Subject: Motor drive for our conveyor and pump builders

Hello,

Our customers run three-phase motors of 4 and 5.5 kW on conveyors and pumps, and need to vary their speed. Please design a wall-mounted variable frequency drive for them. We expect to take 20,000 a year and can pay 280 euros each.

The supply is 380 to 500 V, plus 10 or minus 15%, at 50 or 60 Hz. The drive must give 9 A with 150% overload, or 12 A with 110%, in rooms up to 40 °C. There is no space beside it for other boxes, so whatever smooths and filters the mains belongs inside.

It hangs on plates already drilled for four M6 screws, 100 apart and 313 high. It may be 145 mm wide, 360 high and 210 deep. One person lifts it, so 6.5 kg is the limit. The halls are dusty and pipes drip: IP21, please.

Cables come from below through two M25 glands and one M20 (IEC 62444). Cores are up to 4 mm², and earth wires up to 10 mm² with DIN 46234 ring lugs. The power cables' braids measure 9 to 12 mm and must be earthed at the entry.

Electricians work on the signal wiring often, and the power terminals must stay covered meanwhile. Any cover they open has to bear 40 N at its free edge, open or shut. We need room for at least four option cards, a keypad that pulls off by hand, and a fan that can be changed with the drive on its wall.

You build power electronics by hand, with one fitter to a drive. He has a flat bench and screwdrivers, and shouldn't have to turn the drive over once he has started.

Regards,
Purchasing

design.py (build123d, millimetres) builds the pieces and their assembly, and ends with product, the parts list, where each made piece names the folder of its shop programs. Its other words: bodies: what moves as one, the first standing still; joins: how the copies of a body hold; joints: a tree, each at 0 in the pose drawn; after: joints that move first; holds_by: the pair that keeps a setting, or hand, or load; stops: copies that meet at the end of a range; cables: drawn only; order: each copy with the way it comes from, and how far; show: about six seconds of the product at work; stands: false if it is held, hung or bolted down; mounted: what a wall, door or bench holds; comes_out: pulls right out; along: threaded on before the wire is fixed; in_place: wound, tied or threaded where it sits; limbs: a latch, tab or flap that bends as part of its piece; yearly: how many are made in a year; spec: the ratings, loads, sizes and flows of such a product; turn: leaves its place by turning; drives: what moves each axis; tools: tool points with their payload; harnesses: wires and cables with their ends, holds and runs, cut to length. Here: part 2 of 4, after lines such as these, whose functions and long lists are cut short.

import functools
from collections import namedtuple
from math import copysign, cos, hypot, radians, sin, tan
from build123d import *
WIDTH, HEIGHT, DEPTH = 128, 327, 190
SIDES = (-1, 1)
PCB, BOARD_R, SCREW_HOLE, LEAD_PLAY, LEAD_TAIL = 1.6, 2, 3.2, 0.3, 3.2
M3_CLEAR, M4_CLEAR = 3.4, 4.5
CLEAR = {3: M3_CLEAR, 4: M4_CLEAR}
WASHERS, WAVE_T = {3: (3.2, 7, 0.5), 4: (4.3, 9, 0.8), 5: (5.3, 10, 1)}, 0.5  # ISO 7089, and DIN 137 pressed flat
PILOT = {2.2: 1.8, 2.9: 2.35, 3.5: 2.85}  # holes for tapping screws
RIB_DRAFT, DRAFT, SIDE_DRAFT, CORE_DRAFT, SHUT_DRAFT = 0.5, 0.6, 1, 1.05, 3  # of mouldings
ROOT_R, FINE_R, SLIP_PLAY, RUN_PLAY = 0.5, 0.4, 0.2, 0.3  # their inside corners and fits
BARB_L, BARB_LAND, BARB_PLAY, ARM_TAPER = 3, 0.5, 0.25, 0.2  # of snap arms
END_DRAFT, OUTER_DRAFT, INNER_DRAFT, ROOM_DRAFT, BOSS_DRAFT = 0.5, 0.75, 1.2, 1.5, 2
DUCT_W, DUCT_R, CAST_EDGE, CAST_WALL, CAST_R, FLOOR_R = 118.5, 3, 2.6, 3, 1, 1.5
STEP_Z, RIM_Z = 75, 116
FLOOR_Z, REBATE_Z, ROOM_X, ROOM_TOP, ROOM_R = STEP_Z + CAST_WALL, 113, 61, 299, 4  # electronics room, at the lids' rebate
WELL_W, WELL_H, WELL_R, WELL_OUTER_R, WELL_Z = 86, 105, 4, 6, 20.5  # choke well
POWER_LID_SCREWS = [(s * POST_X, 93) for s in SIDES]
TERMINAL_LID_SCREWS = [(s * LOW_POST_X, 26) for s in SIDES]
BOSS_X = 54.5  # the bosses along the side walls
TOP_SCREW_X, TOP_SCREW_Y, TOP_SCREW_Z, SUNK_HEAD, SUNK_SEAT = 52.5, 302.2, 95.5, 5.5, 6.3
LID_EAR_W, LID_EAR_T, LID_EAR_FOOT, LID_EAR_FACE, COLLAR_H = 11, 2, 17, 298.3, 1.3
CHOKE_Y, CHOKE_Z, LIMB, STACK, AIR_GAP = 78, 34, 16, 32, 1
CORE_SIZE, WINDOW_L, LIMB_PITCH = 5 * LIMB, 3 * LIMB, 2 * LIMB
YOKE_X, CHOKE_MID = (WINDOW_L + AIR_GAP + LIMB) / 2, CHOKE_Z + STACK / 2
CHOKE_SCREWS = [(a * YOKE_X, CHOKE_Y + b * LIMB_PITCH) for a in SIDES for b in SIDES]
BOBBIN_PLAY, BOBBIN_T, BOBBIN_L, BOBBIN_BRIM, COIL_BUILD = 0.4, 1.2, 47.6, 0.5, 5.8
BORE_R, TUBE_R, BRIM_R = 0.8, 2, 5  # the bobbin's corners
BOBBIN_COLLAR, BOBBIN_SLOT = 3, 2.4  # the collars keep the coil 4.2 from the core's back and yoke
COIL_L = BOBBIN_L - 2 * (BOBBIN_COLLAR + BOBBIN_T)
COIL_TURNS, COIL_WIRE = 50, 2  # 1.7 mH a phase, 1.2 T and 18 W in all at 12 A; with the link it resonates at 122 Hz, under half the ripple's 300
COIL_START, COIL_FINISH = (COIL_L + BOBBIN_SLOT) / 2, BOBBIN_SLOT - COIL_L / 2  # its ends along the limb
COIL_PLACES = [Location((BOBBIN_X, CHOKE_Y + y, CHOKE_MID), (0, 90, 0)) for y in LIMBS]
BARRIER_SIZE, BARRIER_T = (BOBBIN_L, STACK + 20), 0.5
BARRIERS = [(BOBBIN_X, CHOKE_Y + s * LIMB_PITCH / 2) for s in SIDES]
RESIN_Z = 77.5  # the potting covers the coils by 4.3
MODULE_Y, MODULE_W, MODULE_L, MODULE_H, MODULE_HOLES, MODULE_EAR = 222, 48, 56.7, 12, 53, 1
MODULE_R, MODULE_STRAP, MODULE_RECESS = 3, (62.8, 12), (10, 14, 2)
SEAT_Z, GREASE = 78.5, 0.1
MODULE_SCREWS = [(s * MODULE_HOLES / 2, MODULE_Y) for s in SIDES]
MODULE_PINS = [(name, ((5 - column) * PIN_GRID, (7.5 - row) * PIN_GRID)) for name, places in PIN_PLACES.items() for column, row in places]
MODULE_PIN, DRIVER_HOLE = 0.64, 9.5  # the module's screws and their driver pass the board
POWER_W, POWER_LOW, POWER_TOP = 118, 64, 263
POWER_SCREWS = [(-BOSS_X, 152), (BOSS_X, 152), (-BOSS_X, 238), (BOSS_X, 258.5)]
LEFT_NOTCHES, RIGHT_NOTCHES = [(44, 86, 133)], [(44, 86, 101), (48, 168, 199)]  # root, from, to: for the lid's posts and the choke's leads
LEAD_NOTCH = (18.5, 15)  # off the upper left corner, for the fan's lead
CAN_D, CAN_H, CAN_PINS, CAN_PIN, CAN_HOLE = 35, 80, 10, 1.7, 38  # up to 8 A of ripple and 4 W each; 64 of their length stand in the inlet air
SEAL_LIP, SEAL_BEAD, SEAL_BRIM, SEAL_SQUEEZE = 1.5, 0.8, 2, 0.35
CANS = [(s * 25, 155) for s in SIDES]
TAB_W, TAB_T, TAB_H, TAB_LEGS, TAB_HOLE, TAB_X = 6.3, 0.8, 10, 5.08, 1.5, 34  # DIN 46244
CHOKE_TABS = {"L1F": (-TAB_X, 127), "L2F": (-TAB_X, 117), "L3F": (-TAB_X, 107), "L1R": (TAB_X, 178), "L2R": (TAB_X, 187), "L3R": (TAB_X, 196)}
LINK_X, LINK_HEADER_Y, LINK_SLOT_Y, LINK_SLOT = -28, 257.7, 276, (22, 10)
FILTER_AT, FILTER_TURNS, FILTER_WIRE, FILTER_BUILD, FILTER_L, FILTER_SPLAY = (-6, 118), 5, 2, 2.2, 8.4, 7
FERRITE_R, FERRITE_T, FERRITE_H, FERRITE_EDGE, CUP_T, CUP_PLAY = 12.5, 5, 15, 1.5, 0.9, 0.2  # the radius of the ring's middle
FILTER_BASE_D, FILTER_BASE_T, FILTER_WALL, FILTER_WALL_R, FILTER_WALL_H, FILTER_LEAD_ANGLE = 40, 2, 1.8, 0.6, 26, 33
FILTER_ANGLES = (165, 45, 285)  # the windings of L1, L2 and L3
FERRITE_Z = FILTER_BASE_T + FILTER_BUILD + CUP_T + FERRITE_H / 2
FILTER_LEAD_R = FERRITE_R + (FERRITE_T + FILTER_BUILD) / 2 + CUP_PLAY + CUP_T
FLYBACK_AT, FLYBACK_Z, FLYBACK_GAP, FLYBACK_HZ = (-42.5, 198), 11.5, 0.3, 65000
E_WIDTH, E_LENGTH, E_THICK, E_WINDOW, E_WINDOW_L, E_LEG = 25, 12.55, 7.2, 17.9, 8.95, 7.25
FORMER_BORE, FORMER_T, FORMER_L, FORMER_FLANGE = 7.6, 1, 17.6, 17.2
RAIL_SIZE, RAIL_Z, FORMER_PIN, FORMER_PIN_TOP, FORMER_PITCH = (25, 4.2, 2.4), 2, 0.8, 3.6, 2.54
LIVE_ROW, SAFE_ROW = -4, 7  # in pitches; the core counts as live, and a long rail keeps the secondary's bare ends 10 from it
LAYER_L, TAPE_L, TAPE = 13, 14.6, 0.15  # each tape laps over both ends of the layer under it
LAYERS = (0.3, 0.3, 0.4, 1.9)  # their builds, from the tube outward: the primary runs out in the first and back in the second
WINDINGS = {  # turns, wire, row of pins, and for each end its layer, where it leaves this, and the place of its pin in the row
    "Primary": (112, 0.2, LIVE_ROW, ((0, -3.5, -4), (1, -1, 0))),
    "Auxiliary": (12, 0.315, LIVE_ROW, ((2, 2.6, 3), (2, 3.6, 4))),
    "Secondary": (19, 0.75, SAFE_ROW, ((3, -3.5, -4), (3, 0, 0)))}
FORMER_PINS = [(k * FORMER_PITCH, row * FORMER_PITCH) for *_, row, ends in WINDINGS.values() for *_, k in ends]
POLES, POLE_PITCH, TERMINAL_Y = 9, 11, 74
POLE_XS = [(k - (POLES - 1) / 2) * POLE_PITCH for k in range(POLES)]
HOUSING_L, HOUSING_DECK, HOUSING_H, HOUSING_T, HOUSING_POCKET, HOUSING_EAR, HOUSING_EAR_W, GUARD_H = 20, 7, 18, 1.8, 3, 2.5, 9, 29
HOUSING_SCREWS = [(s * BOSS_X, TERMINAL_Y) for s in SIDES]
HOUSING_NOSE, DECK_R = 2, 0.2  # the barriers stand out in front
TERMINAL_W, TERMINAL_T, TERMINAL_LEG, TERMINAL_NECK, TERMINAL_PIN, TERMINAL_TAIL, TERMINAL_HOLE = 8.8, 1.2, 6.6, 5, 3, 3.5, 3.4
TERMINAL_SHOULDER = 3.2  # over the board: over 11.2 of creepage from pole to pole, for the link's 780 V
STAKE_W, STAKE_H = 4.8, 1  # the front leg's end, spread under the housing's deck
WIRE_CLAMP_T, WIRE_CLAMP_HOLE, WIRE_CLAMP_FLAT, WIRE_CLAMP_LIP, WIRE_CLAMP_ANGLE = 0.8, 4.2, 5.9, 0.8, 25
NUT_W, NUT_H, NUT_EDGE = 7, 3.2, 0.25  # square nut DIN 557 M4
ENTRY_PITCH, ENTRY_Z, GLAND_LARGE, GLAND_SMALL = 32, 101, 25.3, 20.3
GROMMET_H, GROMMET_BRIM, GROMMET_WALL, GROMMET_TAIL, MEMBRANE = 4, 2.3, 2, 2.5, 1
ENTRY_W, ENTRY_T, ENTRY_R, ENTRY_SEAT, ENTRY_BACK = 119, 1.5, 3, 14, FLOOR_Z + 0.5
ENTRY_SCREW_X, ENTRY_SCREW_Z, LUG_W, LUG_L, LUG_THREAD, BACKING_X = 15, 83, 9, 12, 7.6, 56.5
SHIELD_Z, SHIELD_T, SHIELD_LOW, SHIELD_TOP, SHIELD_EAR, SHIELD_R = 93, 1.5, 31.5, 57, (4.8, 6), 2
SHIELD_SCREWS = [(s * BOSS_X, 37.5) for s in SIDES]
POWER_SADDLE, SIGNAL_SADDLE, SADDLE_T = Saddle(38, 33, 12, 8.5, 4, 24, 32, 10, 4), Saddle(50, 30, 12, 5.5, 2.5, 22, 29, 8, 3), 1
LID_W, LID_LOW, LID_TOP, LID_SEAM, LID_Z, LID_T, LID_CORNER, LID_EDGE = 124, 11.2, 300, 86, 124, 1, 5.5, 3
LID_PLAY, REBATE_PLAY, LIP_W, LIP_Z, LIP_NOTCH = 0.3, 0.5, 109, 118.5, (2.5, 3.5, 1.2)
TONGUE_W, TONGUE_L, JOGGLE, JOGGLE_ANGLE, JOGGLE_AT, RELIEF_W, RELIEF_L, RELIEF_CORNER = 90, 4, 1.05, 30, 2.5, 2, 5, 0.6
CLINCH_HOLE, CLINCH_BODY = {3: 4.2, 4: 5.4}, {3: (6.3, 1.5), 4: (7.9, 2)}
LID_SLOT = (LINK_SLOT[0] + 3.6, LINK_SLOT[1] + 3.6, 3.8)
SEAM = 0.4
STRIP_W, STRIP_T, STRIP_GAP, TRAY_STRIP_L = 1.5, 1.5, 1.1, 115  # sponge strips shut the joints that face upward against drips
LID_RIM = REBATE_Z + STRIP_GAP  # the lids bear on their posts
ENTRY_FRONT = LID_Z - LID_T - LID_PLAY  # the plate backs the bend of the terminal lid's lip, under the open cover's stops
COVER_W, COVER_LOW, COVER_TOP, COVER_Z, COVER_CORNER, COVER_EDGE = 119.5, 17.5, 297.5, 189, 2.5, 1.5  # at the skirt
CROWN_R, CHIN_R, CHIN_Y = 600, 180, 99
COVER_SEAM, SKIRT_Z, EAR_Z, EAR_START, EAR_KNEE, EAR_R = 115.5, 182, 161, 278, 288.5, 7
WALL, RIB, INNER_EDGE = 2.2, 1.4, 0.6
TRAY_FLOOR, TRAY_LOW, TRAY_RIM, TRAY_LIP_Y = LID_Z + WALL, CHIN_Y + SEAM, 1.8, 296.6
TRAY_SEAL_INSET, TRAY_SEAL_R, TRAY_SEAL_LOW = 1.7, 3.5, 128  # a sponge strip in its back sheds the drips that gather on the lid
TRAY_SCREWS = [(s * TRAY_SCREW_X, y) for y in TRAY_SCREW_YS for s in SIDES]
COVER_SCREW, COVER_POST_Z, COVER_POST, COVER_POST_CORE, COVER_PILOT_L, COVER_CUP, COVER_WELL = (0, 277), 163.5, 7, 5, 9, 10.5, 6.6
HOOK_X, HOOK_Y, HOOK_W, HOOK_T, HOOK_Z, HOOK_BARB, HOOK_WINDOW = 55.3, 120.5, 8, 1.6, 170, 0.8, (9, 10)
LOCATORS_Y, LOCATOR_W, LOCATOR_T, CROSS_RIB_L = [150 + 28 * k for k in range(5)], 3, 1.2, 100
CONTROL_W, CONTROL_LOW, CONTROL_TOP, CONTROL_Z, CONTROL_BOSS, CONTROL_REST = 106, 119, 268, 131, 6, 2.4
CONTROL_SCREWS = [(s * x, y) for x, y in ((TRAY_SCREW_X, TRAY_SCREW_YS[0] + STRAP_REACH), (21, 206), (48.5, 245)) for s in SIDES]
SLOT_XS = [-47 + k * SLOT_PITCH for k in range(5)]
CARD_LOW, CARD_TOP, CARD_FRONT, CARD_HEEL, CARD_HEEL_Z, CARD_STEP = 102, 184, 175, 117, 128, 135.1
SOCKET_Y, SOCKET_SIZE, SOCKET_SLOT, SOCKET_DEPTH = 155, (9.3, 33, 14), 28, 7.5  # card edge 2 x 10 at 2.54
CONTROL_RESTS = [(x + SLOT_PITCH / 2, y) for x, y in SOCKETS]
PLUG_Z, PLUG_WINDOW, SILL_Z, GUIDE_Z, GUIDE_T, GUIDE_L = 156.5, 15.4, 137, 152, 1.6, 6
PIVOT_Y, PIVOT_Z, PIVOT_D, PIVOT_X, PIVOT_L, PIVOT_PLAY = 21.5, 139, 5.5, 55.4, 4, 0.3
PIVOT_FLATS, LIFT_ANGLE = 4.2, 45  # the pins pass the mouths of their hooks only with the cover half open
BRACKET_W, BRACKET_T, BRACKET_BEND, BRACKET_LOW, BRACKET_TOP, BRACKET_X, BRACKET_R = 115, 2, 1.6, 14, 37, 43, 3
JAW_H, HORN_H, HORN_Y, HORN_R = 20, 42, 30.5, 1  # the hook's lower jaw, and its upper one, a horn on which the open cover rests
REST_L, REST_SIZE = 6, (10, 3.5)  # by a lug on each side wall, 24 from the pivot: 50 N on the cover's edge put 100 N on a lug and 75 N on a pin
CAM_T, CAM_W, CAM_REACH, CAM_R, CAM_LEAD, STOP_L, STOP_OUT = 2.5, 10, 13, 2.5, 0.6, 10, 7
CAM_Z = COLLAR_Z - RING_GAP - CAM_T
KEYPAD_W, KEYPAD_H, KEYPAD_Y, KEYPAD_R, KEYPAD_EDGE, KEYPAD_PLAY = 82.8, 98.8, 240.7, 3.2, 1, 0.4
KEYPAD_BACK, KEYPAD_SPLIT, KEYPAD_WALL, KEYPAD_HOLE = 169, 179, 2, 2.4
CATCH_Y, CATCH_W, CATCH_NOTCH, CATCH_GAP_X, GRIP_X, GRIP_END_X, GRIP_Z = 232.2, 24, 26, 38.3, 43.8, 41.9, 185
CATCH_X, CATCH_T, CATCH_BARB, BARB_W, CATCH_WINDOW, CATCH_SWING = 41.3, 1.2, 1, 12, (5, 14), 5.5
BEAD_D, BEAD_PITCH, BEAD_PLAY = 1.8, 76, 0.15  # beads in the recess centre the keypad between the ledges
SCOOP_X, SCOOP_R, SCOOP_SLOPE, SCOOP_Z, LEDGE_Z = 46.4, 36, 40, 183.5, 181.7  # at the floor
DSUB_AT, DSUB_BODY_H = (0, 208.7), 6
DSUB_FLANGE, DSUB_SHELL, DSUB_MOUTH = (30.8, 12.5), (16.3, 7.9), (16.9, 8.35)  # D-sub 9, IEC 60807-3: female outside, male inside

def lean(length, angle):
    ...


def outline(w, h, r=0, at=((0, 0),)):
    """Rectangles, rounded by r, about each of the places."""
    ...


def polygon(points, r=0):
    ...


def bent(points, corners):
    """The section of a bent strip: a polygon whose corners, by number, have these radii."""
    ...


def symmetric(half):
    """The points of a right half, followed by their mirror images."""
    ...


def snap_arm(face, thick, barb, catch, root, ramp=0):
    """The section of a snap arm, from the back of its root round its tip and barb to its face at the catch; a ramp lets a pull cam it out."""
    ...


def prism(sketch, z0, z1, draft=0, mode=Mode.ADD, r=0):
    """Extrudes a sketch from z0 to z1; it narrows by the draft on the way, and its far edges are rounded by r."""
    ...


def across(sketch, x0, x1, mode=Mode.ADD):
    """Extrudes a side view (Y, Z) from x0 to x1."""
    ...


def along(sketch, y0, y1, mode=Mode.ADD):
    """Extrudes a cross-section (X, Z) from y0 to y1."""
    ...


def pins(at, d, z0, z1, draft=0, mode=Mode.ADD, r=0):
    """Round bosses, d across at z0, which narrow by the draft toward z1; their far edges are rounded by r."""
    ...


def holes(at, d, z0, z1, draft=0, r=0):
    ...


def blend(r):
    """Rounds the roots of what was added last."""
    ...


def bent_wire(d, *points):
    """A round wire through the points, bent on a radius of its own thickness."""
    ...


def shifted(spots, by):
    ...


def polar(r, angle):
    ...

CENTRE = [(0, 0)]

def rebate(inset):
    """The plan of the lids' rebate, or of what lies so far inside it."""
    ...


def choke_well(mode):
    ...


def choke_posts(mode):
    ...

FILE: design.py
def make_choke_yoke():
    with BuildPart() as yoke:
        prism(outline(LIMB, CORE_SIZE), 0, STACK)
        holes([(0, s * LIMB_PITCH) for s in SIDES], M4_CLEAR, 0, STACK)
    return yoke.part


def make_gap_spacer():
    with BuildPart() as spacer:
        prism(outline(STACK, CORE_SIZE, 1), 0, AIR_GAP)
    return spacer.part


def around_limb(gap, r):
    return outline(STACK + BOBBIN_PLAY + 2 * gap, LIMB + BOBBIN_PLAY + 2 * gap, r)


def make_bobbin():
    """The flanges and the tube's narrow faces fall away from the middle, where the mould's slides part."""
    end, flange, tube = BOBBIN_L / 2, COIL_L / 2 + BOBBIN_T, around_limb(BOBBIN_T, 0).bounding_box().max
    narrow, rim = tube.X - lean(tube.Y, DRAFT), COIL_L / 2 + lean(LIMB, DRAFT)
    with BuildPart() as bobbin:
        prism(around_limb(BOBBIN_T + COIL_BUILD + BOBBIN_BRIM, BRIM_R), 0, flange)
        across(polygon([(0, COIL_L / 2), *symmetric([(LIMB, rim), (LIMB, flange)])]), -STACK, STACK, Mode.INTERSECT)
        prism(bent(symmetric([(narrow, -tube.Y), (tube.X, 0), (narrow, tube.Y)]), dict.fromkeys((0, 2, 3, 5), TUBE_R)), 0, end)
        blend(ROOT_R)
        prism(bobbin_slot(), 0, end, mode=Mode.SUBTRACT)
        prism(around_limb(lean(end, DRAFT), BORE_R), end, 0, DRAFT, Mode.SUBTRACT)
        mirror(about=Plane.XY)
    return bobbin.part


def bobbin_slot():
    """Leads the start of the wire out past the layers."""
    return outline(LIMB, BOBBIN_SLOT, ROOT_R, [(-(STACK + BOBBIN_PLAY + LIMB) / 2 - BOBBIN_T - 2 * ROOT_R, 0)])


def make_coil():
    """Its ends are spliced to the leads under the resin; they are drawn up to where the leads come out of it."""
    first_layer, level = -(STACK + BOBBIN_PLAY) / 2 - BOBBIN_T - COIL_WIRE, CHOKE_MID - RESIN_Z
    with BuildPart() as coil:
        prism(around_limb(BOBBIN_T + COIL_BUILD, TUBE_R + COIL_BUILD), -COIL_L / 2, COIL_L / 2)
        prism(around_limb(BOBBIN_T, TUBE_R), -COIL_L / 2, COIL_L / 2, mode=Mode.SUBTRACT)
        fillet(coil.edges().filter_by(Plane.XY), COIL_WIRE / 2)
        bent_wire(COIL_WIRE, (first_layer, 0, 0), (first_layer, 0, COIL_START), (level, 0, COIL_START))
        with BuildSketch(Plane.YZ.offset(level)), Locations((0, COIL_FINISH)):
            Circle(COIL_WIRE / 2)
        extrude(amount=first_layer - level)
    return coil.part


def make_phase_barrier():
    with BuildPart() as barrier:
        prism(outline(*BARRIER_SIZE, 2), -BARRIER_T / 2, BARRIER_T / 2)
    return barrier.part


def make_choke_potting():
    """Poured round the choke in its well: it insulates the coils, and leads their heat to the walls that the fan cools."""
    top, flange = CHOKE_Z + STACK, COIL_L / 2 + BOBBIN_T
    with BuildPart() as wound_bobbin:
        prism(around_limb(BOBBIN_T + COIL_BUILD + BOBBIN_BRIM + BARRIER_T / 2, BRIM_R), COIL_L / 2, flange)
        prism(bobbin_slot(), 0, flange, mode=Mode.SUBTRACT)
        prism(around_limb(BOBBIN_T + ROOT_R, TUBE_R + ROOT_R), 0, WINDOW_L / 2 + AIR_GAP)
        prism(around_limb(BOBBIN_T + COIL_BUILD / 4, TUBE_R), 0, COIL_L / 2)
        mirror(about=Plane.XY)
        add(make_coil())
    with BuildPart() as resin:
        choke_well(Mode.ADD)
        split(bisect_by=Plane.XY.offset(RESIN_Z), keep=Keep.BOTTOM)
        choke_posts(Mode.SUBTRACT)
        # The room of the choke and its screws
        prism(outline(CORE_SIZE + AIR_GAP, CORE_SIZE, 0, [(0, CHOKE_Y)]) - outline(WINDOW_L, WELL_H, 0, [(-AIR_GAP / 2, CHOKE_Y)]),
              CHOKE_Z, top, mode=Mode.SUBTRACT)
        add([place * wound_bobbin.part for place in COIL_PLACES], mode=Mode.SUBTRACT)
        prism(outline(BARRIER_SIZE[0], BARRIER_T, 0, BARRIERS), CHOKE_MID - BARRIER_SIZE[1] / 2, CHOKE_MID + BARRIER_SIZE[1] / 2, mode=Mode.SUBTRACT)
        holes(CHOKE_SCREWS, WASHERS[4][1], top, top + WAVE_T + HEADS[4][1])
    return resin.part


# ---------------------------------------------------------------- power board and terminals

def make_power_board():
    with BuildSketch() as plan:
        add(outline(POWER_W, POWER_TOP - POWER_LOW, 0, [(0, (POWER_LOW + POWER_TOP) / 2)]))
        for s, notches in zip(SIDES, (LEFT_NOTCHES, RIGHT_NOTCHES)):
            for root, low, top in notches:
                add(outline(POWER_W - 2 * root, top - low, 0, [(s * POWER_W / 2, (low + top) / 2)]), mode=Mode.SUBTRACT)
        add(outline(*(2 * size for size in LEAD_NOTCH), 0, [(-POWER_W / 2, POWER_TOP)]), mode=Mode.SUBTRACT)
        fillet(plan.vertices(), BOARD_R)
    with BuildPart() as board:
        prism(plan.sketch, 0, PCB)
        holes(POWER_SCREWS + HOUSING_SCREWS, SCREW_HOLE, 0, PCB)
        holes(MODULE_SCREWS, DRIVER_HOLE, 0, PCB)
        holes([(x, MODULE_Y + y) for _, (x, y) in MODULE_PINS], MODULE_PIN + LEAD_PLAY, 0, PCB)
        holes([(x, y + s * CAN_PINS / 2) for x, y in CANS for s in SIDES], CAN_PIN + LEAD_PLAY, 0, PCB)
        holes([(x, TERMINAL_Y + TERMINAL_LEG) for x in POLE_XS], TERMINAL_HOLE, 0, PCB)
        holes([(x + s * TAB_LEGS / 2, y) for x, y in CHOKE_TABS.values() for s in SIDES], TAB_HOLE, 0, PCB)
        holes(shifted(filter_leads(), FILTER_AT), FILTER_WIRE + LEAD_PLAY, 0, PCB)
        holes(shifted(FORMER_PINS, FLYBACK_AT), FORMER_PIN + LEAD_PLAY, 0, PCB)
    return board.part


def make_power_module():
    with BuildPart() as module:
        prism(outline(MODULE_W, MODULE_L, MODULE_R), 0, MODULE_H)
        ears = [(x, 0) for x, _ in MODULE_SCREWS]
        prism(outline(*MODULE_RECESS, ears), 0, MODULE_H, mode=Mode.SUBTRACT)
        prism(outline(*MODULE_STRAP, MODULE_R), 0, MODULE_EAR)
        holes(ears, M4_CLEAR, 0, MODULE_EAR)
        pins([spot for _, spot in MODULE_PINS], MODULE_PIN, MODULE_H, MODULE_H + LEAD_TAIL)
    return module.part


def make_thermal_grease():
    with BuildPart() as film:
        prism(outline(MODULE_W - 5, MODULE_L - 2, 2), 0, GREASE)
    return film.part


def make_link_capacitor():
    with BuildPart() as can:
        pins(CENTRE, CAN_D, 0, -CAN_H)
        fillet(can.edges().filter_by(GeomType.CIRCLE), 1.5)
        pins([(0, s * CAN_PINS / 2) for s in SIDES], CAN_PIN, 0, LEAD_TAIL)
    return can.part


def make_choke_tab():
    with BuildPart() as tab:
        blade = symmetric([(TAB_W / 2, 0), (TAB_W / 2, TAB_H - 1), (TAB_W / 2 - 1, TAB_H)])
        along(polygon(blade), -TAB_T / 2, TAB_T / 2)
        prism(outline(1.1, TAB_T, 0, [(s * TAB_LEGS / 2, 0) for s in SIDES]), 0, -LEAD_TAIL)
        with Locations(Location((0, 0, TAB_H - 4), (90, 0, 0))):
            Hole(0.8)
    return tab.part


def make_terminal_housing():
    width, cell, cells = POLES * POLE_PITCH + HOUSING_T, POLE_PITCH - HOUSING_T, [(x, 0) for x in POLE_XS]
    with BuildPart() as housing:
        prism(outline(width, HOUSING_L, ROOT_R), 0, GUARD_H, RIB_DRAFT)
        prism(outline(2 * BOSS_X + HOUSING_EAR_W - 1, HOUSING_EAR_W, HOUSING_EAR), 0, HOUSING_EAR, DRAFT)
        fillet(housing.edges(Select.NEW).group_by(Axis.Z)[-1], 2 * ROOT_R)
        # A bay for each pole, between barriers; the back wall rises higher and keeps fingers off the board
        prism(outline(cell + SLIP_PLAY, HOUSING_L, 2 * ROOT_R, shifted(cells, (0, -HOUSING_T))), GUARD_H, HOUSING_DECK, RIB_DRAFT, Mode.SUBTRACT, DECK_R)
        back = HOUSING_L / 2 - 2 * HOUSING_T
        across(bent([(-HOUSING_L, HOUSING_H), (0, HOUSING_H), (back, GUARD_H), (-HOUSING_L, GUARD_H)], {1: HOUSING_EAR}), -width, width, Mode.SUBTRACT)
        noses = [(x + POLE_PITCH / 2, -HOUSING_L / 2) for x in POLE_XS[:-1]]
        prism(outline(HOUSING_T, 2 * HOUSING_NOSE, ROOT_R, noses), 0, HOUSING_H, RIB_DRAFT)
        # Cored from below, and deeper before and behind the nuts
        prism(outline(cell, HOUSING_L - 2 * HOUSING_T, 2 * ROOT_R, cells), 0, HOUSING_DECK - NUT_H - HOUSING_T, DRAFT, Mode.SUBTRACT, ROOT_R)
        pockets = [(x, s * (HOUSING_T + (HOUSING_POCKET - HOUSING_L) / 2)) for x in POLE_XS for s in SIDES]
        prism(outline(cell, HOUSING_POCKET, 2 * ROOT_R, pockets), 0, HOUSING_DECK - HOUSING_T, DRAFT, Mode.SUBTRACT, ROOT_R)
        prism(outline(NUT_W + SLIP_PLAY, NUT_W + SLIP_PLAY, ROOT_R, cells), HOUSING_DECK, HOUSING_DECK - NUT_H, DRAFT, Mode.SUBTRACT, NUT_EDGE)
        holes(cells, M4_CLEAR, 0, HOUSING_DECK)
        for s, leg in zip(SIDES, (TERMINAL_PIN, TERMINAL_NECK)):
            slots = shifted(cells, (0, s * (TERMINAL_LEG - TERMINAL_T / 2)))
            prism(outline(leg + SLIP_PLAY, 2 * TERMINAL_T + SLIP_PLAY, DECK_R, slots), 0, HOUSING_DECK, mode=Mode.SUBTRACT)
        holes([(x, 0) for x, _ in HOUSING_SCREWS], M3_CLEAR, 0, HOUSING_EAR)
    return housing.part


def make_terminal(staked=True):
    """A bridge over its nut. The rear leg is soldered; the front one is staked under the deck, and takes the wire's pull and lift."""
    t, inner, tip, under = TERMINAL_T, TERMINAL_LEG - TERMINAL_T / 2, -HOUSING_DECK - TERMINAL_TAIL, -HOUSING_T
    toe = under - STAKE_H * (1 if staked else STAKE_W / TERMINAL_PIN)
    section = [(-inner, toe), (-inner, 0), (inner, 0), (inner, tip), (inner + t, tip), (inner + t, t), (-inner - t, t), (-inner - t, toe)]
    land = TERMINAL_W / 2
    plan = symmetric([(TERMINAL_PIN / 2, -HOUSING_L), (TERMINAL_PIN / 2, -land), (land, -land), (land, land), (TERMINAL_NECK / 2, land),
                      (TERMINAL_NECK / 2, HOUSING_L)])
    with BuildPart() as terminal:
        across(bent(section, {1: t, 2: t, 5: 2 * t, 6: 2 * t}), -land, land)
        prism(polygon(plan), tip, t, mode=Mode.INTERSECT)
        shoulders = [(s * (TERMINAL_W + TERMINAL_PIN) / 2, TERMINAL_LEG) for s in SIDES]
        prism(outline(TERMINAL_W, 2 * t, 0, shoulders), TERMINAL_SHOULDER - HOUSING_DECK, tip, mode=Mode.SUBTRACT)
        holes(CENTRE, WIRE_CLAMP_HOLE, 0, t)
        if staked:
            prism(outline(STAKE_W, t, 0, [(0, -TERMINAL_LEG)]), under, toe)
    return terminal.part


def make_terminal_nut():
    with BuildPart() as nut:
        prism(outline(NUT_W, NUT_W, FINE_R), 0, NUT_H)
        holes(CENTRE, 4, 0, NUT_H)
    return nut.part


def make_wire_clamp():
    """Its edges are turned down, and draw the wire toward the screw."""
    t, flat = WIRE_CLAMP_T, WIRE_CLAMP_FLAT / 2
    with BuildSketch() as section:
        with BuildLine():
            ends = []
            for z in (0, t):
                Line((0, z), (flat, z))
                bend = JernArc((flat, z), (1, 0), t + z, -WIRE_CLAMP_ANGLE)
                ends.append(PolarLine(bend @ 1, WIRE_CLAMP_LIP, -WIRE_CLAMP_ANGLE) @ 1)
            Line(*ends)
            Line((0, 0), (0, t))
        make_face()
        mirror(about=Plane.YZ)
    with BuildPart() as clamp:
        along(section.sketch, -TERMINAL_W / 2, TERMINAL_W / 2)
        holes(CENTRE, WIRE_CLAMP_HOLE, 0, t)
    return clamp.part


# ---------------------------------------------------------------- mains filter and flyback transformer

def filter_leads():
    """Where each winding of the common-mode choke starts and ends, about the ring's axis."""
    return [polar(FILTER_LEAD_R, angle - s * FILTER_LEAD_ANGLE) for angle in FILTER_ANGLES for s in SIDES]


def ring_section(grow, play=CUP_PLAY):
    """Through the ferrite ring, or through what lies so far round it; the cups have play across the ring, and hold it by its faces."""
    return Plane.XZ * outline(FERRITE_T + 2 * (grow + play), FERRITE_H + 2 * grow, FERRITE_EDGE + grow, [(FERRITE_R, 0)])


def make_filter_core():
    with BuildPart() as ring:
        revolve(ring_section(0, 0), Axis.Z)
    return ring.part


def make_core_cup():
    with BuildPart() as cup:
        revolve(ring_section(CUP_T) - ring_section(0), Axis.Z)
        split(bisect_by=Plane.XY)
    return cup.part


def make_filter_winding():
    """Its turns lie close in the eye, and splay a little toward the outside."""
    reach, foot = FILTER_BASE_D / 2, FILTER_BASE_T - FERRITE_Z
    half = FILTER_L / 2 + lean(FILTER_LEAD_R, FILTER_SPLAY) - FILTER_BUILD * 0.6
    plan = [(x, s * (FILTER_L / 2 + lean(x, FILTER_SPLAY))) for x, s in ((0, -1), (reach, -1), (reach, 1), (0, 1))]
    with BuildPart() as winding:
        revolve(ring_section(CUP_T + FILTER_BUILD) - ring_section(CUP_T), Axis.Z)
        prism(polygon(plan), -FERRITE_Z, FERRITE_Z, mode=Mode.INTERSECT)
        for s in SIDES:
            turn, lead = ((FILTER_LEAD_R ** 2 - half ** 2) ** 0.5, s * half), polar(FILTER_LEAD_R, s * FILTER_LEAD_ANGLE)
            bent_wire(FILTER_WIRE, (*turn, 0), (*turn, foot / 2), (*lead, foot + FILTER_WIRE / 2), (*lead, -FERRITE_Z - LEAD_TAIL))
    return winding.part


def make_filter_base():
    reach = FERRITE_R - FERRITE_T / 2 - CUP_PLAY - CUP_T - SLIP_PLAY
    with BuildSketch() as barriers:
        with PolarLocations(reach / 2, len(FILTER_ANGLES), FILTER_ANGLES[0] + 60):
            Rectangle(reach, FILTER_WALL)
        fillet(vertices(), FILTER_WALL_R)
    with BuildPart() as base:
        pins(CENTRE, FILTER_BASE_D, 0, FILTER_BASE_T, SIDE_DRAFT)
        prism(barriers.sketch, FILTER_BASE_T / 2, FILTER_WALL_H, DRAFT)
        blend(ROOT_R)
        holes(filter_leads(), FILTER_WIRE + SLIP_PLAY / 2, 0, FILTER_BASE_T)
    return base.part


def make_flyback_core():
    """An E core whose outer legs end on Y = 0; the middle one is shorter by half the air gap."""
    with BuildPart() as core:
        with BuildSketch():
            Rectangle(E_WIDTH, E_LENGTH, align=(Align.CENTER, Align.MIN))
            RectangleRounded(E_WINDOW, 2 * E_WINDOW_L, 0.3, mode=Mode.SUBTRACT)
            with Locations((0, FLYBACK_GAP / 2)):
                Rectangle(E_LEG, E_WINDOW_L, align=(Align.CENTER, Align.MIN))
        extrude(amount=E_THICK / 2, both=True)
    return core.part


def around_leg(gap):
    """The section of the former's tube, or of what is wound so far above it."""
    size = FORMER_BORE + 2 * (FORMER_T + gap)
    return outline(size, size, FORMER_T + gap, [(0, FLYBACK_Z)])


def make_flyback_former():
    end, (rail_l, rail_w, rail_h) = FORMER_L / 2, RAIL_SIZE
    rail = bent(symmetric([(rail_l / 2, RAIL_Z + rail_h), (rail_l / 2, 0), (rail_l / 2 - FORMER_T, 0), (rail_l / 2 - FORMER_T, RAIL_Z)]), {3: ROOT_R, 4: ROOT_R})
    near, far = (abs(row) * FORMER_PITCH for row in (LIVE_ROW, SAFE_ROW))
    with BuildPart() as former:
        for s in SIDES:
            prism(outline(FORMER_FLANGE, FORMER_T, 0, [(0, end - FORMER_T / 2)]), FLYBACK_Z, FLYBACK_Z + s * FORMER_FLANGE / 2, DRAFT)
        along(around_leg(0), 0, end - FORMER_T / 2)
        blend(FINE_R)
        along(rail, near - rail_w / 2, near + rail_w / 2)
        fillet(former.edges(Select.NEW).filter_by(Axis.X).sort_by(Axis.Z)[-1], ROOT_R)
        along(outline(FORMER_BORE, FORMER_BORE, ROOT_R, [(0, FLYBACK_Z)]), 0, end, Mode.SUBTRACT)
        mirror(about=Plane.XZ)
        along(rail, near, far + rail_w / 2)
        deck, tip = RAIL_Z + rail_h, far + rail_w
        across(polygon([(near, deck), (tip, deck), (tip, deck - lean(tip - near, DRAFT))]), -rail_l, rail_l, Mode.SUBTRACT)
        holes(FORMER_PINS, FORMER_PIN, RAIL_Z, FORMER_PIN_TOP)  # the pins are moulded in
    return former.part


def make_former_pin():
    with BuildPart() as pin:
        pins(CENTRE, FORMER_PIN, FORMER_PIN_TOP, -LEAD_TAIL)
    return pin.part


def under_layer(layer):
    """How far above the former's tube a layer starts."""
    return sum(LAYERS[:layer]) + layer * TAPE


def sleeve(inner, build, length):
    along(around_leg(inner + build) - around_leg(inner), -length / 2, length / 2)


def flyback_winding(name):
    """Each end runs out past the tapes, down along the flange, and under the rail to its pin."""
    _, wire, row, ends = WINDINGS[name]
    y = copysign(min(TAPE_L / 2 + 0.75 * wire, FORMER_L / 2 - FORMER_T - 0.75 * wire), row)
    with BuildPart() as winding:
        for layer in {end[0] for end in ends}:
            sleeve(under_layer(layer), LAYERS[layer], LAYER_L)
        levels = [FLYBACK_Z - FORMER_BORE / 2 - FORMER_T - under_layer(layer) - LAYERS[layer] / 2 for layer, *_ in ends]
        for z, (_, x, k) in zip(levels, ends):
            knee, pin = Vector(x, y, RAIL_Z / 2), Vector(k * FORMER_PITCH, row * FORMER_PITCH, RAIL_Z / 2)
            bent_wire(wire, (x, 0, z), (x, y, z), knee, pin + (knee - pin).normalized() * FORMER_PIN / 2)
            pins([(pin.X, pin.Y)], FORMER_PIN + 2.2 * wire, RAIL_Z / 4, 3 * RAIL_Z / 4)  # wrapped round its pin
            holes([(pin.X, pin.Y)], FORMER_PIN, 0, RAIL_Z)
        if len(set(levels)) > 1:  # at the far flange the wire climbs round the tape's edge to its second layer
            bent_wire(wire, (0, 0, levels[0]), (0, -y, levels[0]), (0, -y, levels[1]), (0, 0, levels[1]))
    return winding.part


def make_primary_winding():
    return flyback_winding("Primary")


def make_auxiliary_winding():
    return flyback_winding("Auxiliary")


def make_secondary_winding():
    return flyback_winding("Secondary")


def tape_under(layer):
    with BuildPart() as tape:
        sleeve(under_layer(layer) - TAPE, TAPE, TAPE_L)
    return tape.part


def make_layer_tape():
    return tape_under(1)


def make_inner_tape():
    return tape_under(2)


def make_outer_tape():
    return tape_under(3)


# ---------------------------------------------------------------- cable bay and lids

def shield_corners():
    ear_x, ear_y = shifted(SHIELD_SCREWS, SHIELD_EAR)[1]
    return symmetric([(ear_x, SHIELD_LOW), (ear_x, ear_y), (WELL_W / 2, ear_y), (WELL_W / 2, SHIELD_TOP)])


def saddles(saddle):
    return [(k * saddle.pitch, saddle.y) for k in (-1, 0, 1)]


def saddle_screws(saddle):
    return [(x + s * saddle.centres / 2, y) for x, y in saddles(saddle) for s in SIDES]


def make_shield_plate():
    with BuildPart() as plate:
        prism(polygon(shield_corners(), SHIELD_R), 0, SHIELD_T)
        holes(saddle_screws(POWER_SADDLE), CLINCH_HOLE[4], 0, SHIELD_T)
        holes(SHIELD_SCREWS, M4_CLEAR, 0, SHIELD_T)
    return plate.part


def saddle_clamp(saddle):
    t, inner, end = SADDLE_T, saddle.bore / 2, saddle.length / 2
    section = symmetric([(inner, saddle.height), (inner, 0), (end, 0), (end, t), (inner + t, t), (inner + t, saddle.height + t)])
    radii = {0: saddle.crown, 1: 2 * t, 4: t, 5: saddle.crown + t}
    with BuildPart() as clamp:
        along(bent(section, radii | {len(section) - 1 - k: r for k, r in radii.items()}), -saddle.width / 2, saddle.width / 2)
        holes([(s * saddle.centres / 2, 0) for s in SIDES], CLEAR[saddle.thread], 0, t)
    return clamp.part


def make_shield_clamp():
    return saddle_clamp(POWER_SADDLE)


def make_signal_clamp():
    return saddle_clamp(SIGNAL_SADDLE)


def make_entry_plate():
    with BuildPart() as plate:
        prism(outline(ENTRY_W, ENTRY_FRONT - ENTRY_BACK, ENTRY_R, [(0, (ENTRY_FRONT + ENTRY_BACK) / 2)]), 0, ENTRY_T)
        holes([(s * ENTRY_PITCH, ENTRY_Z) for s in SIDES], GLAND_LARGE, 0, ENTRY_T)
        holes([(0, ENTRY_Z)], GLAND_SMALL, 0, ENTRY_T)
        holes([(s * ENTRY_SCREW_X, ENTRY_SCREW_Z) for s in SIDES], M4_CLEAR, 0, ENTRY_T)
    return plate.part


def make_grommet(hole):
    """A membrane grommet, which the installer pierces; the plate lies from Z = 0 to its thickness."""
    r, bore, out = hole / 2, hole / 2 - GROMMET_WALL, ENTRY_T + GROMMET_H
    section = [(0, out), (r + GROMMET_BRIM, out), (r + GROMMET_BRIM, ENTRY_T), (r, ENTRY_T), (r, 0), (r + SEAL_BEAD, 0), (bore + SEAL_LIP, -GROMMET_TAIL),
               (bore, -GROMMET_TAIL), (bore, out - MEMBRANE), (0, out - MEMBRANE)]
    with BuildPart() as grommet:
        revolve(Plane.XZ * bent(section, {1: GROMMET_WALL}), Axis.Z)
    return grommet.part

def lid_form(inset, low=LID_SEAM + SEAM / 2, rim=LID_RIM):
    """The solid form of the lids from low upward, or the room so far inside it."""
    half, top = LID_W / 2 - inset, LID_TOP - inset
    with BuildPart() as form:
        prism(bent(symmetric([(half, low), (half, top)]), dict.fromkeys((1, 2), LID_CORNER - inset)), rim, LID_Z - inset)
        fillet(form.edges().group_by(Axis.Z)[-1].sort_by(Axis.Y)[1:], LID_EDGE - inset)
    return form.part


def make_power_lid():
    with BuildPart() as lid:
        add(lid_form(0))
        add(lid_form(LID_T), mode=Mode.SUBTRACT)
        holes(POWER_LID_SCREWS, M4_CLEAR, RIM_Z, LID_Z)
        holes(TRAY_SCREWS, CLINCH_HOLE[4], RIM_Z, LID_Z)
        prism(outline(*LID_SLOT, [(LINK_X, LINK_SLOT_Y)]), RIM_Z, LID_Z, mode=Mode.SUBTRACT)
    return lid.part


def make_lid_seal():
    """Stuck into the rebate, round the top and down both sides; the power lid's rim squeezes it."""
    with BuildPart() as seal:
        prism(rebate(0) - rebate(STRIP_W), REBATE_Z, REBATE_Z + STRIP_T)
        split(bisect_by=Plane.XZ.offset(-LID_SEAM), keep=Keep.BOTTOM)
    return seal.part


def make_lid_ear():
    """An angle under the power lid, drawn from its screw's axis on its outer face; Z points into the room."""
    t, front = LID_EAR_T, LID_Z - LID_T - TOP_SCREW_Z
    section = [(front, LID_EAR_FOOT), (front, 0), (-LID_EAR_W / 2, 0), (-LID_EAR_W / 2, t), (front - t, t), (front - t, LID_EAR_FOOT)]
    with BuildPart() as ear:
        across(bent(section, {1: 2 * t, 4: t}), -LID_EAR_W / 2, LID_EAR_W / 2)
        fillet([edge for edge in ear.edges() if edge.length < 1.1 * t], t)
        pins(CENTRE, 3 + t, t, t + COLLAR_H)
        holes(CENTRE, 3, 0, t + COLLAR_H)
    return ear.part


def make_terminal_lid():
    t, edge, half = LID_T, LID_SEAM - SEAM / 2, LID_W / 2
    channel = symmetric([(half, LID_Z), (half, LID_RIM), (half - t, LID_RIM), (half - t, LID_Z - t)])
    # A joggled tongue tucks under the power lid
    knee, run, skew = edge - JOGGLE_AT, JOGGLE / tan(radians(JOGGLE_ANGLE)), lean(t, JOGGLE_ANGLE / 2)
    face = [(edge - RELIEF_L, LID_Z), (knee, LID_Z), (knee + run, LID_Z - JOGGLE), (edge + TONGUE_L, LID_Z - JOGGLE)]
    back = [(y - skew * (k in (1, 2)), z - t) for k, (y, z) in enumerate(face)]
    # A lip overlaps the entry plate
    notch_w, notch_l, notch_r = LIP_NOTCH
    lip = [(LID_LOW + notch_l, LID_Z), (LID_LOW, LID_Z), (LID_LOW, LIP_Z), (LID_LOW + t, LIP_Z), (LID_LOW + t, LID_Z - t), (LID_LOW + notch_l, LID_Z - t)]
    with BuildPart() as lid:
        along(bent(channel, {0: LID_EDGE, 3: LID_EDGE - t, 4: LID_EDGE - t, 7: LID_EDGE}), LID_LOW, edge)
        prism(outline(LIP_W, 2 * notch_l, 0, [(0, LID_LOW)]), RIM_Z, LID_Z, mode=Mode.SUBTRACT)
        across(bent(lip, {1: 2 * t, 4: t}), -LIP_W / 2, LIP_W / 2)
        prism(outline(notch_w, 2 * notch_l, notch_r, [(s * (LIP_W + notch_w) / 2, LID_LOW) for s in SIDES]), RIM_Z, LID_Z, mode=Mode.SUBTRACT)
        holes(saddle_screws(SIGNAL_SADDLE), CLINCH_HOLE[3], RIM_Z, LID_Z)
        prism(outline(TONGUE_W + 2 * RELIEF_W, 2 * RELIEF_L, RELIEF_CORNER, [(0, edge)]), RIM_Z, LID_Z, mode=Mode.SUBTRACT)
        across(bent(face + back[::-1], {1: 2 * t, 2: t, 5: 2 * t, 6: t}), -TONGUE_W / 2, TONGUE_W / 2)
        holes(TERMINAL_LID_SCREWS, M4_CLEAR, RIM_Z, LID_Z)
    return lid.part


def make_right_hinge_bracket():
    """Spot welded to the terminal lid. Its ear has a keyhole for a pivot, and a horn on which the open cover rests."""
    t, r, half, axis = BRACKET_T, BRACKET_BEND, BRACKET_W / 2, PIVOT_Z - LID_Z
    low, top = (PIVOT_Y + s * (PIVOT_FLATS + PIVOT_PLAY) / 2 for s in SIDES)
    section = [(BRACKET_X, 0), (half, 0), (half, HORN_H), (half - t, HORN_H), (half - t, t), (BRACKET_X, t)]
    jaws = [(BRACKET_LOW, 0), (BRACKET_LOW, JAW_H), (low, JAW_H), (low, axis), (top, axis), (top, HORN_H), (HORN_Y, HORN_H),
            (HORN_Y, HORN_H - REST_L - t), (BRACKET_TOP, axis), (BRACKET_TOP, 0)]
    with BuildSketch() as ear:
        add(bent(jaws, dict.fromkeys((1, 7, 8), BRACKET_R) | dict.fromkeys((2, 5, 6), HORN_R)))
        with Locations((PIVOT_Y, axis)):
            Circle((PIVOT_D + PIVOT_PLAY) / 2, mode=Mode.SUBTRACT)
    with BuildPart() as bracket:
        along(bent(section, {1: r + t, 4: r}), BRACKET_LOW, BRACKET_TOP)
        across(ear.sketch, 0, half, Mode.INTERSECT)
        fillet(bracket.edges().filter_by(Axis.Z).group_by(Axis.X)[0], BRACKET_R)
        holes(TERMINAL_LID_SCREWS[1:], M4_CLEAR, 0, t)
    return bracket.part


def make_left_hinge_bracket():
    with BuildPart() as bracket:
        add(make_right_hinge_bracket())
        mirror(about=Plane.YZ, mode=Mode.REPLACE)
    return bracket.part


# ---------------------------------------------------------------- control unit

@functools.cache
def cover_body(inset):
    """The solid form that main and lower cover share, or the room so far inside it."""
    draft = DRAFT + (CORE_DRAFT - DRAFT) * inset / WALL
    spread, reach = lean(SKIRT_Z - LID_Z, draft) - inset, WIDTH / 2
    with BuildSketch(Plane.XZ.offset(-CHIN_Y)) as crown:
        with Locations((0, COVER_Z - CROWN_R)):
            Circle(CROWN_R - inset)
        with Locations((0, DEPTH)):
            Rectangle(2 * reach, DEPTH, mode=Mode.INTERSECT)
    with BuildPart() as body:
        extrude(crown.sketch, HEIGHT - CHIN_Y, dir=(0, 1, 0))
        revolve(crown.sketch, Axis((0, CHIN_Y, COVER_Z - CHIN_R), (1, 0, 0)), 45)
        plan = outline(COVER_W + 2 * spread, COVER_TOP - COVER_LOW + 2 * spread, max(COVER_CORNER + spread, WALL), [(0, (COVER_LOW + COVER_TOP) / 2)])
        prism(plan, LID_Z, DEPTH, draft, Mode.INTERSECT)
        front = [face for face in body.faces() if face.normal_at().Z > 0.5]
        rim = [edge for face in front for edge in face.edges() if abs(edge.center().Y - CHIN_Y) > 1]
        fillet(rim, INNER_EDGE if inset else COVER_EDGE)
    return body.part


def main_cover_side(low):
    """The side view of what lies before the tray's rim, from low upward."""
    points = [(low, SKIRT_Z), (EAR_START, SKIRT_Z), (EAR_KNEE, EAR_Z), (HEIGHT, EAR_Z), (HEIGHT, DEPTH), (low, DEPTH)]
    return bent(points, {1: EAR_R, 2: EAR_R})


def tray_body():
    with BuildPart() as body:
        prism(bent(symmetric([(COVER_W / 2, TRAY_LOW), (COVER_W / 2, COVER_TOP)]), {1: COVER_CORNER, 2: COVER_CORNER}), SKIRT_Z, LID_Z, DRAFT)
    return body.part


def hook_ledges(cheek):
    inner, outer = HOOK_X - HOOK_BARB, (COVER_W - TRAY_RIM) / 2
    return outline(outer - inner, HOOK_WINDOW[1] + 2 * cheek, 0, [(s * (inner + outer) / 2, HOOK_Y) for s in SIDES])


def hook_windows():
    return [(s * (COVER_W / 2 - WALL - HOOK_WINDOW[0] / 2), HOOK_Y) for s in SIDES]


def tray_seal_way(play):
    """Over the top of the tray's back and down both sides."""
    inner, outer = (outline(COVER_W - 2 * inset, 2 * (COVER_TOP - inset), TRAY_SEAL_R + TRAY_SEAL_INSET - inset)
                    for inset in (TRAY_SEAL_INSET + STRIP_W + play, TRAY_SEAL_INSET - play))
    return outer - inner - outline(WIDTH, 2 * HEIGHT, 0, [(0, TRAY_SEAL_LOW - play - HEIGHT)])


def make_tray_seal():
    with BuildPart() as seal:
        prism(tray_seal_way(0), 0, -STRIP_T)
    return seal.part


def make_control_tray():
    length, middle = COVER_TOP - TRAY_LOW, [(0, (TRAY_LOW + COVER_TOP) / 2)]
    (slot_w, slot_h, slot_r), slot = LID_SLOT, [(LINK_X, LINK_SLOT_Y)]
    with BuildPart() as tray:
        add(tray_body())
        prism(outline(COVER_W - 2 * TRAY_RIM, length - 2 * TRAY_RIM, 2 * FLOOR_R, middle), SKIRT_Z, TRAY_FLOOR, CORE_DRAFT, Mode.SUBTRACT, FLOOR_R)
        across(main_cover_side(0), -WIDTH / 2, WIDTH / 2, Mode.SUBTRACT)
        # A groove in the back and a step in the top wall take the seals
        prism(tray_seal_way(SLIP_PLAY / 2), LID_Z, LID_Z + STRIP_GAP, mode=Mode.SUBTRACT)
        prism(outline(TRAY_STRIP_L, 2 * STRIP_W, ROOT_R, [(0, TRAY_LIP_Y - STRIP_W)]), EAR_Z, EAR_Z - STRIP_GAP, mode=Mode.SUBTRACT)
        # Lower end: a guide for each card's heel and a window for its plug
        for s, top in zip(SIDES, (GUIDE_Z - GUIDE_T, SILL_Z - GUIDE_T)):
            guides = [(x + PCB / 2 + s * (PCB + GUIDE_T + SLIP_PLAY) / 2, TRAY_LOW + (WALL + GUIDE_L) / 2) for x in SLOT_XS]
            prism(outline(GUIDE_T, GUIDE_L, ROOT_R, guides), TRAY_FLOOR - WALL / 2, top, DRAFT)
            blend(FINE_R)
        prism(outline(COVER_W - 4 * WALL, 2 * GUIDE_L, 0, [(0, TRAY_LOW)]), SKIRT_Z, GUIDE_Z, SHUT_DRAFT, Mode.SUBTRACT, RIB)
        windows = [(x + (PCB + PLUG_WINDOW) / 2 - SLIP_PLAY, TRAY_LOW) for x in SLOT_XS]
        prism(outline(PLUG_WINDOW, 2 * GUIDE_L, 0, windows), GUIDE_Z, SILL_Z, DRAFT, Mode.SUBTRACT, 2 * ROOT_R)
        # Ledges for the main cover's hooks, moulded through the floor
        prism(hook_ledges(RIB + SLIP_PLAY), TRAY_FLOOR - WALL / 2, HOOK_Z + RIB, CORE_DRAFT)
        blend(FINE_R)
        prism(outline(*HOOK_WINDOW, 2 * ROOT_R, hook_windows()), LID_Z, HOOK_Z, DRAFT, Mode.SUBTRACT, FINE_R)
        for spots, d, top, draft in ((CONTROL_SCREWS, CONTROL_BOSS, CONTROL_Z, DRAFT), (CONTROL_RESTS, CONTROL_REST, CONTROL_Z, DRAFT),
                                     ([COVER_SCREW], COVER_POST, COVER_POST_Z, SIDE_DRAFT)):
            pins(spots, d, top, TRAY_FLOOR - WALL / 2, -draft)
            blend(ROOT_R)
        holes(CONTROL_SCREWS, PILOT[2.9], CONTROL_Z, LID_Z, DRAFT)
        holes([COVER_SCREW], PILOT[2.9], COVER_POST_Z, COVER_POST_Z - COVER_PILOT_L, DRAFT)
        holes([COVER_SCREW], COVER_POST_CORE, LID_Z, COVER_POST_Z - COVER_PILOT_L - KEYPAD_WALL, SIDE_DRAFT, ROOT_R)
        holes(TRAY_SCREWS, M4_CLEAR, LID_Z, TRAY_FLOOR)
        # A collar keeps the ribbon off the edge of the steel lid
        prism(outline(slot_w - 2 * ROOT_R, slot_h - 2 * ROOT_R, slot_r - ROOT_R, slot), LID_Z, LID_Z - WALL, BOSS_DRAFT)
        fillet(tray.faces().filter_by(Plane.XY).sort_by(SortBy.AREA)[-1].inner_wires().sort_by(SortBy.LENGTH)[-1].edges(), FINE_R)
        prism(outline(*LINK_SLOT, KEYPAD_WALL, slot), LID_Z - WALL, TRAY_FLOOR, SIDE_DRAFT, Mode.SUBTRACT)
    return tray.part


def make_cover_seal():
    with BuildPart() as seal:
        prism(outline(TRAY_STRIP_L, STRIP_W), 0, STRIP_T)
    return seal.part


def keypad_outline(grow):
    return outline(KEYPAD_W + 2 * grow, KEYPAD_H + 2 * grow, KEYPAD_R + grow, [(0, KEYPAD_Y)])


def barrel(end_x, crown_x, height):
    """A band across the keypad at its catches, with bowed ends."""
    low, top = CATCH_Y - height / 2, CATCH_Y + height / 2
    with BuildSketch() as sketch:
        with BuildLine():
            for s in SIDES:
                ThreePointArc((s * end_x, low), (s * crown_x, CATCH_Y), (s * end_x, top))
            for y in (low, top):
                Line((-end_x, y), (end_x, y))
        make_face()
    return sketch.sketch


def finger_scoops(grow):
    """The room of the sloping hollows beside the keypad's catches, or what lies so far behind it."""
    with BuildPart() as scoops:
        centres = [(s * (SCOOP_X - SCOOP_R), CATCH_Y) for s in SIDES]
        pins(centres, 2 * (SCOOP_R + lean(grow, 45 - SCOOP_SLOPE / 2)), SCOOP_Z - grow, COVER_Z, -SCOOP_SLOPE)
        prism(outline(WIDTH, CATCH_NOTCH + 0.5 + 2 * grow, 0, [(0, CATCH_Y)]), COVER_Z, KEYPAD_BACK, 3, Mode.INTERSECT)
    return scoops.part


def make_main_cover():
    low, inner_x, under = COVER_SEAM + SEAM / 2, COVER_W / 2 - TRAY_RIM, KEYPAD_BACK - KEYPAD_WALL
    with BuildPart() as hooks:  # a screwdriver frees them from below once the lower cover is open
        along(polygon([*snap_arm(HOOK_X, HOOK_T, HOOK_BARB, HOOK_Z - BARB_PLAY, COVER_Z), (HOOK_X, COVER_Z)]), HOOK_Y - HOOK_W, HOOK_Y + HOOK_W)
        prism(outline(WIDTH, HOOK_W, 0, [(0, HOOK_Y)]), COVER_Z, EAR_Z, SIDE_DRAFT, Mode.INTERSECT)
        mirror(about=Plane.YZ)
        add(cover_body(WALL / 2), mode=Mode.INTERSECT)
    with BuildPart() as inside:
        prism(keypad_outline(KEYPAD_PLAY + KEYPAD_WALL), COVER_Z, under, DRAFT)
        pins([COVER_SCREW], COVER_CUP, KEYPAD_BACK, COVER_POST_Z, SIDE_DRAFT)
        blend(ROOT_R)
        add(finger_scoops(SCOOP_Z - LEDGE_Z))
        prism(outline(CROSS_RIB_L, RIB, 0, [(0, low + ROOT_R + RIB / 2)]), COVER_Z, CAM_Z + CAM_T, DRAFT)  # the latch's keeper
        prism(outline(CROSS_RIB_L, RIB, 0, [(0, SOCKET_Y)]), COVER_Z, CARD_FRONT + 2 * RUN_PLAY, DRAFT)  # keeps the cards in their sockets
        locators = [(s * (inner_x - LOCATOR_W / 2), y) for s in SIDES for y in LOCATORS_Y]
        prism(outline(LOCATOR_W, LOCATOR_T, 0, locators), COVER_Z, SKIRT_Z - LOCATOR_W, DRAFT)  # find the tray's rim
        add(cover_body(WALL / 2), mode=Mode.INTERSECT)
    with BuildPart() as cover:
        add(cover_body(0))
        add(cover_body(WALL), mode=Mode.SUBTRACT)
        across(main_cover_side(low), -WIDTH / 2, WIDTH / 2, Mode.INTERSECT)
        add(inside.part)
        fillet([edge for edge in cover.edges(Select.NEW) if abs(edge.center().X) < HOOK_X - WALL], FINE_R)
        add(hooks.part)
        blend(ROOT_R)
        # Keypad recess, finger scoops and the windows behind their ledges
        prism(keypad_outline(KEYPAD_PLAY), COVER_Z, KEYPAD_BACK, DRAFT, Mode.SUBTRACT, ROOT_R)
        beads = [(a * ((KEYPAD_W + BEAD_D) / 2 + BEAD_PLAY), KEYPAD_Y + b * BEAD_PITCH / 2) for a in SIDES for b in SIDES]
        pins(beads, BEAD_D + 2 * lean(KEYPAD_SPLIT - KEYPAD_BACK, DRAFT), KEYPAD_BACK - ROOT_R, LEDGE_Z, DRAFT, r=2 * FINE_R)
        add(finger_scoops(0), mode=Mode.SUBTRACT)
        windows = [(s * (KEYPAD_W / 2 + CATCH_WINDOW[0] / 2 - CATCH_BARB), CATCH_Y) for s in SIDES]
        prism(outline(*CATCH_WINDOW, 0, windows), under, LEDGE_Z, DRAFT, Mode.SUBTRACT, FINE_R)
        prism(outline(*(size + KEYPAD_WALL for size in DSUB_FLANGE), RIB, [DSUB_AT]), KEYPAD_BACK, under, SIDE_DRAFT, Mode.SUBTRACT)
        holes([COVER_SCREW], COVER_WELL, KEYPAD_BACK, COVER_POST_Z + KEYPAD_WALL, SIDE_DRAFT, FINE_R)
        holes([COVER_SCREW], SCREW_HOLE, COVER_POST_Z, KEYPAD_BACK)
    return cover.part
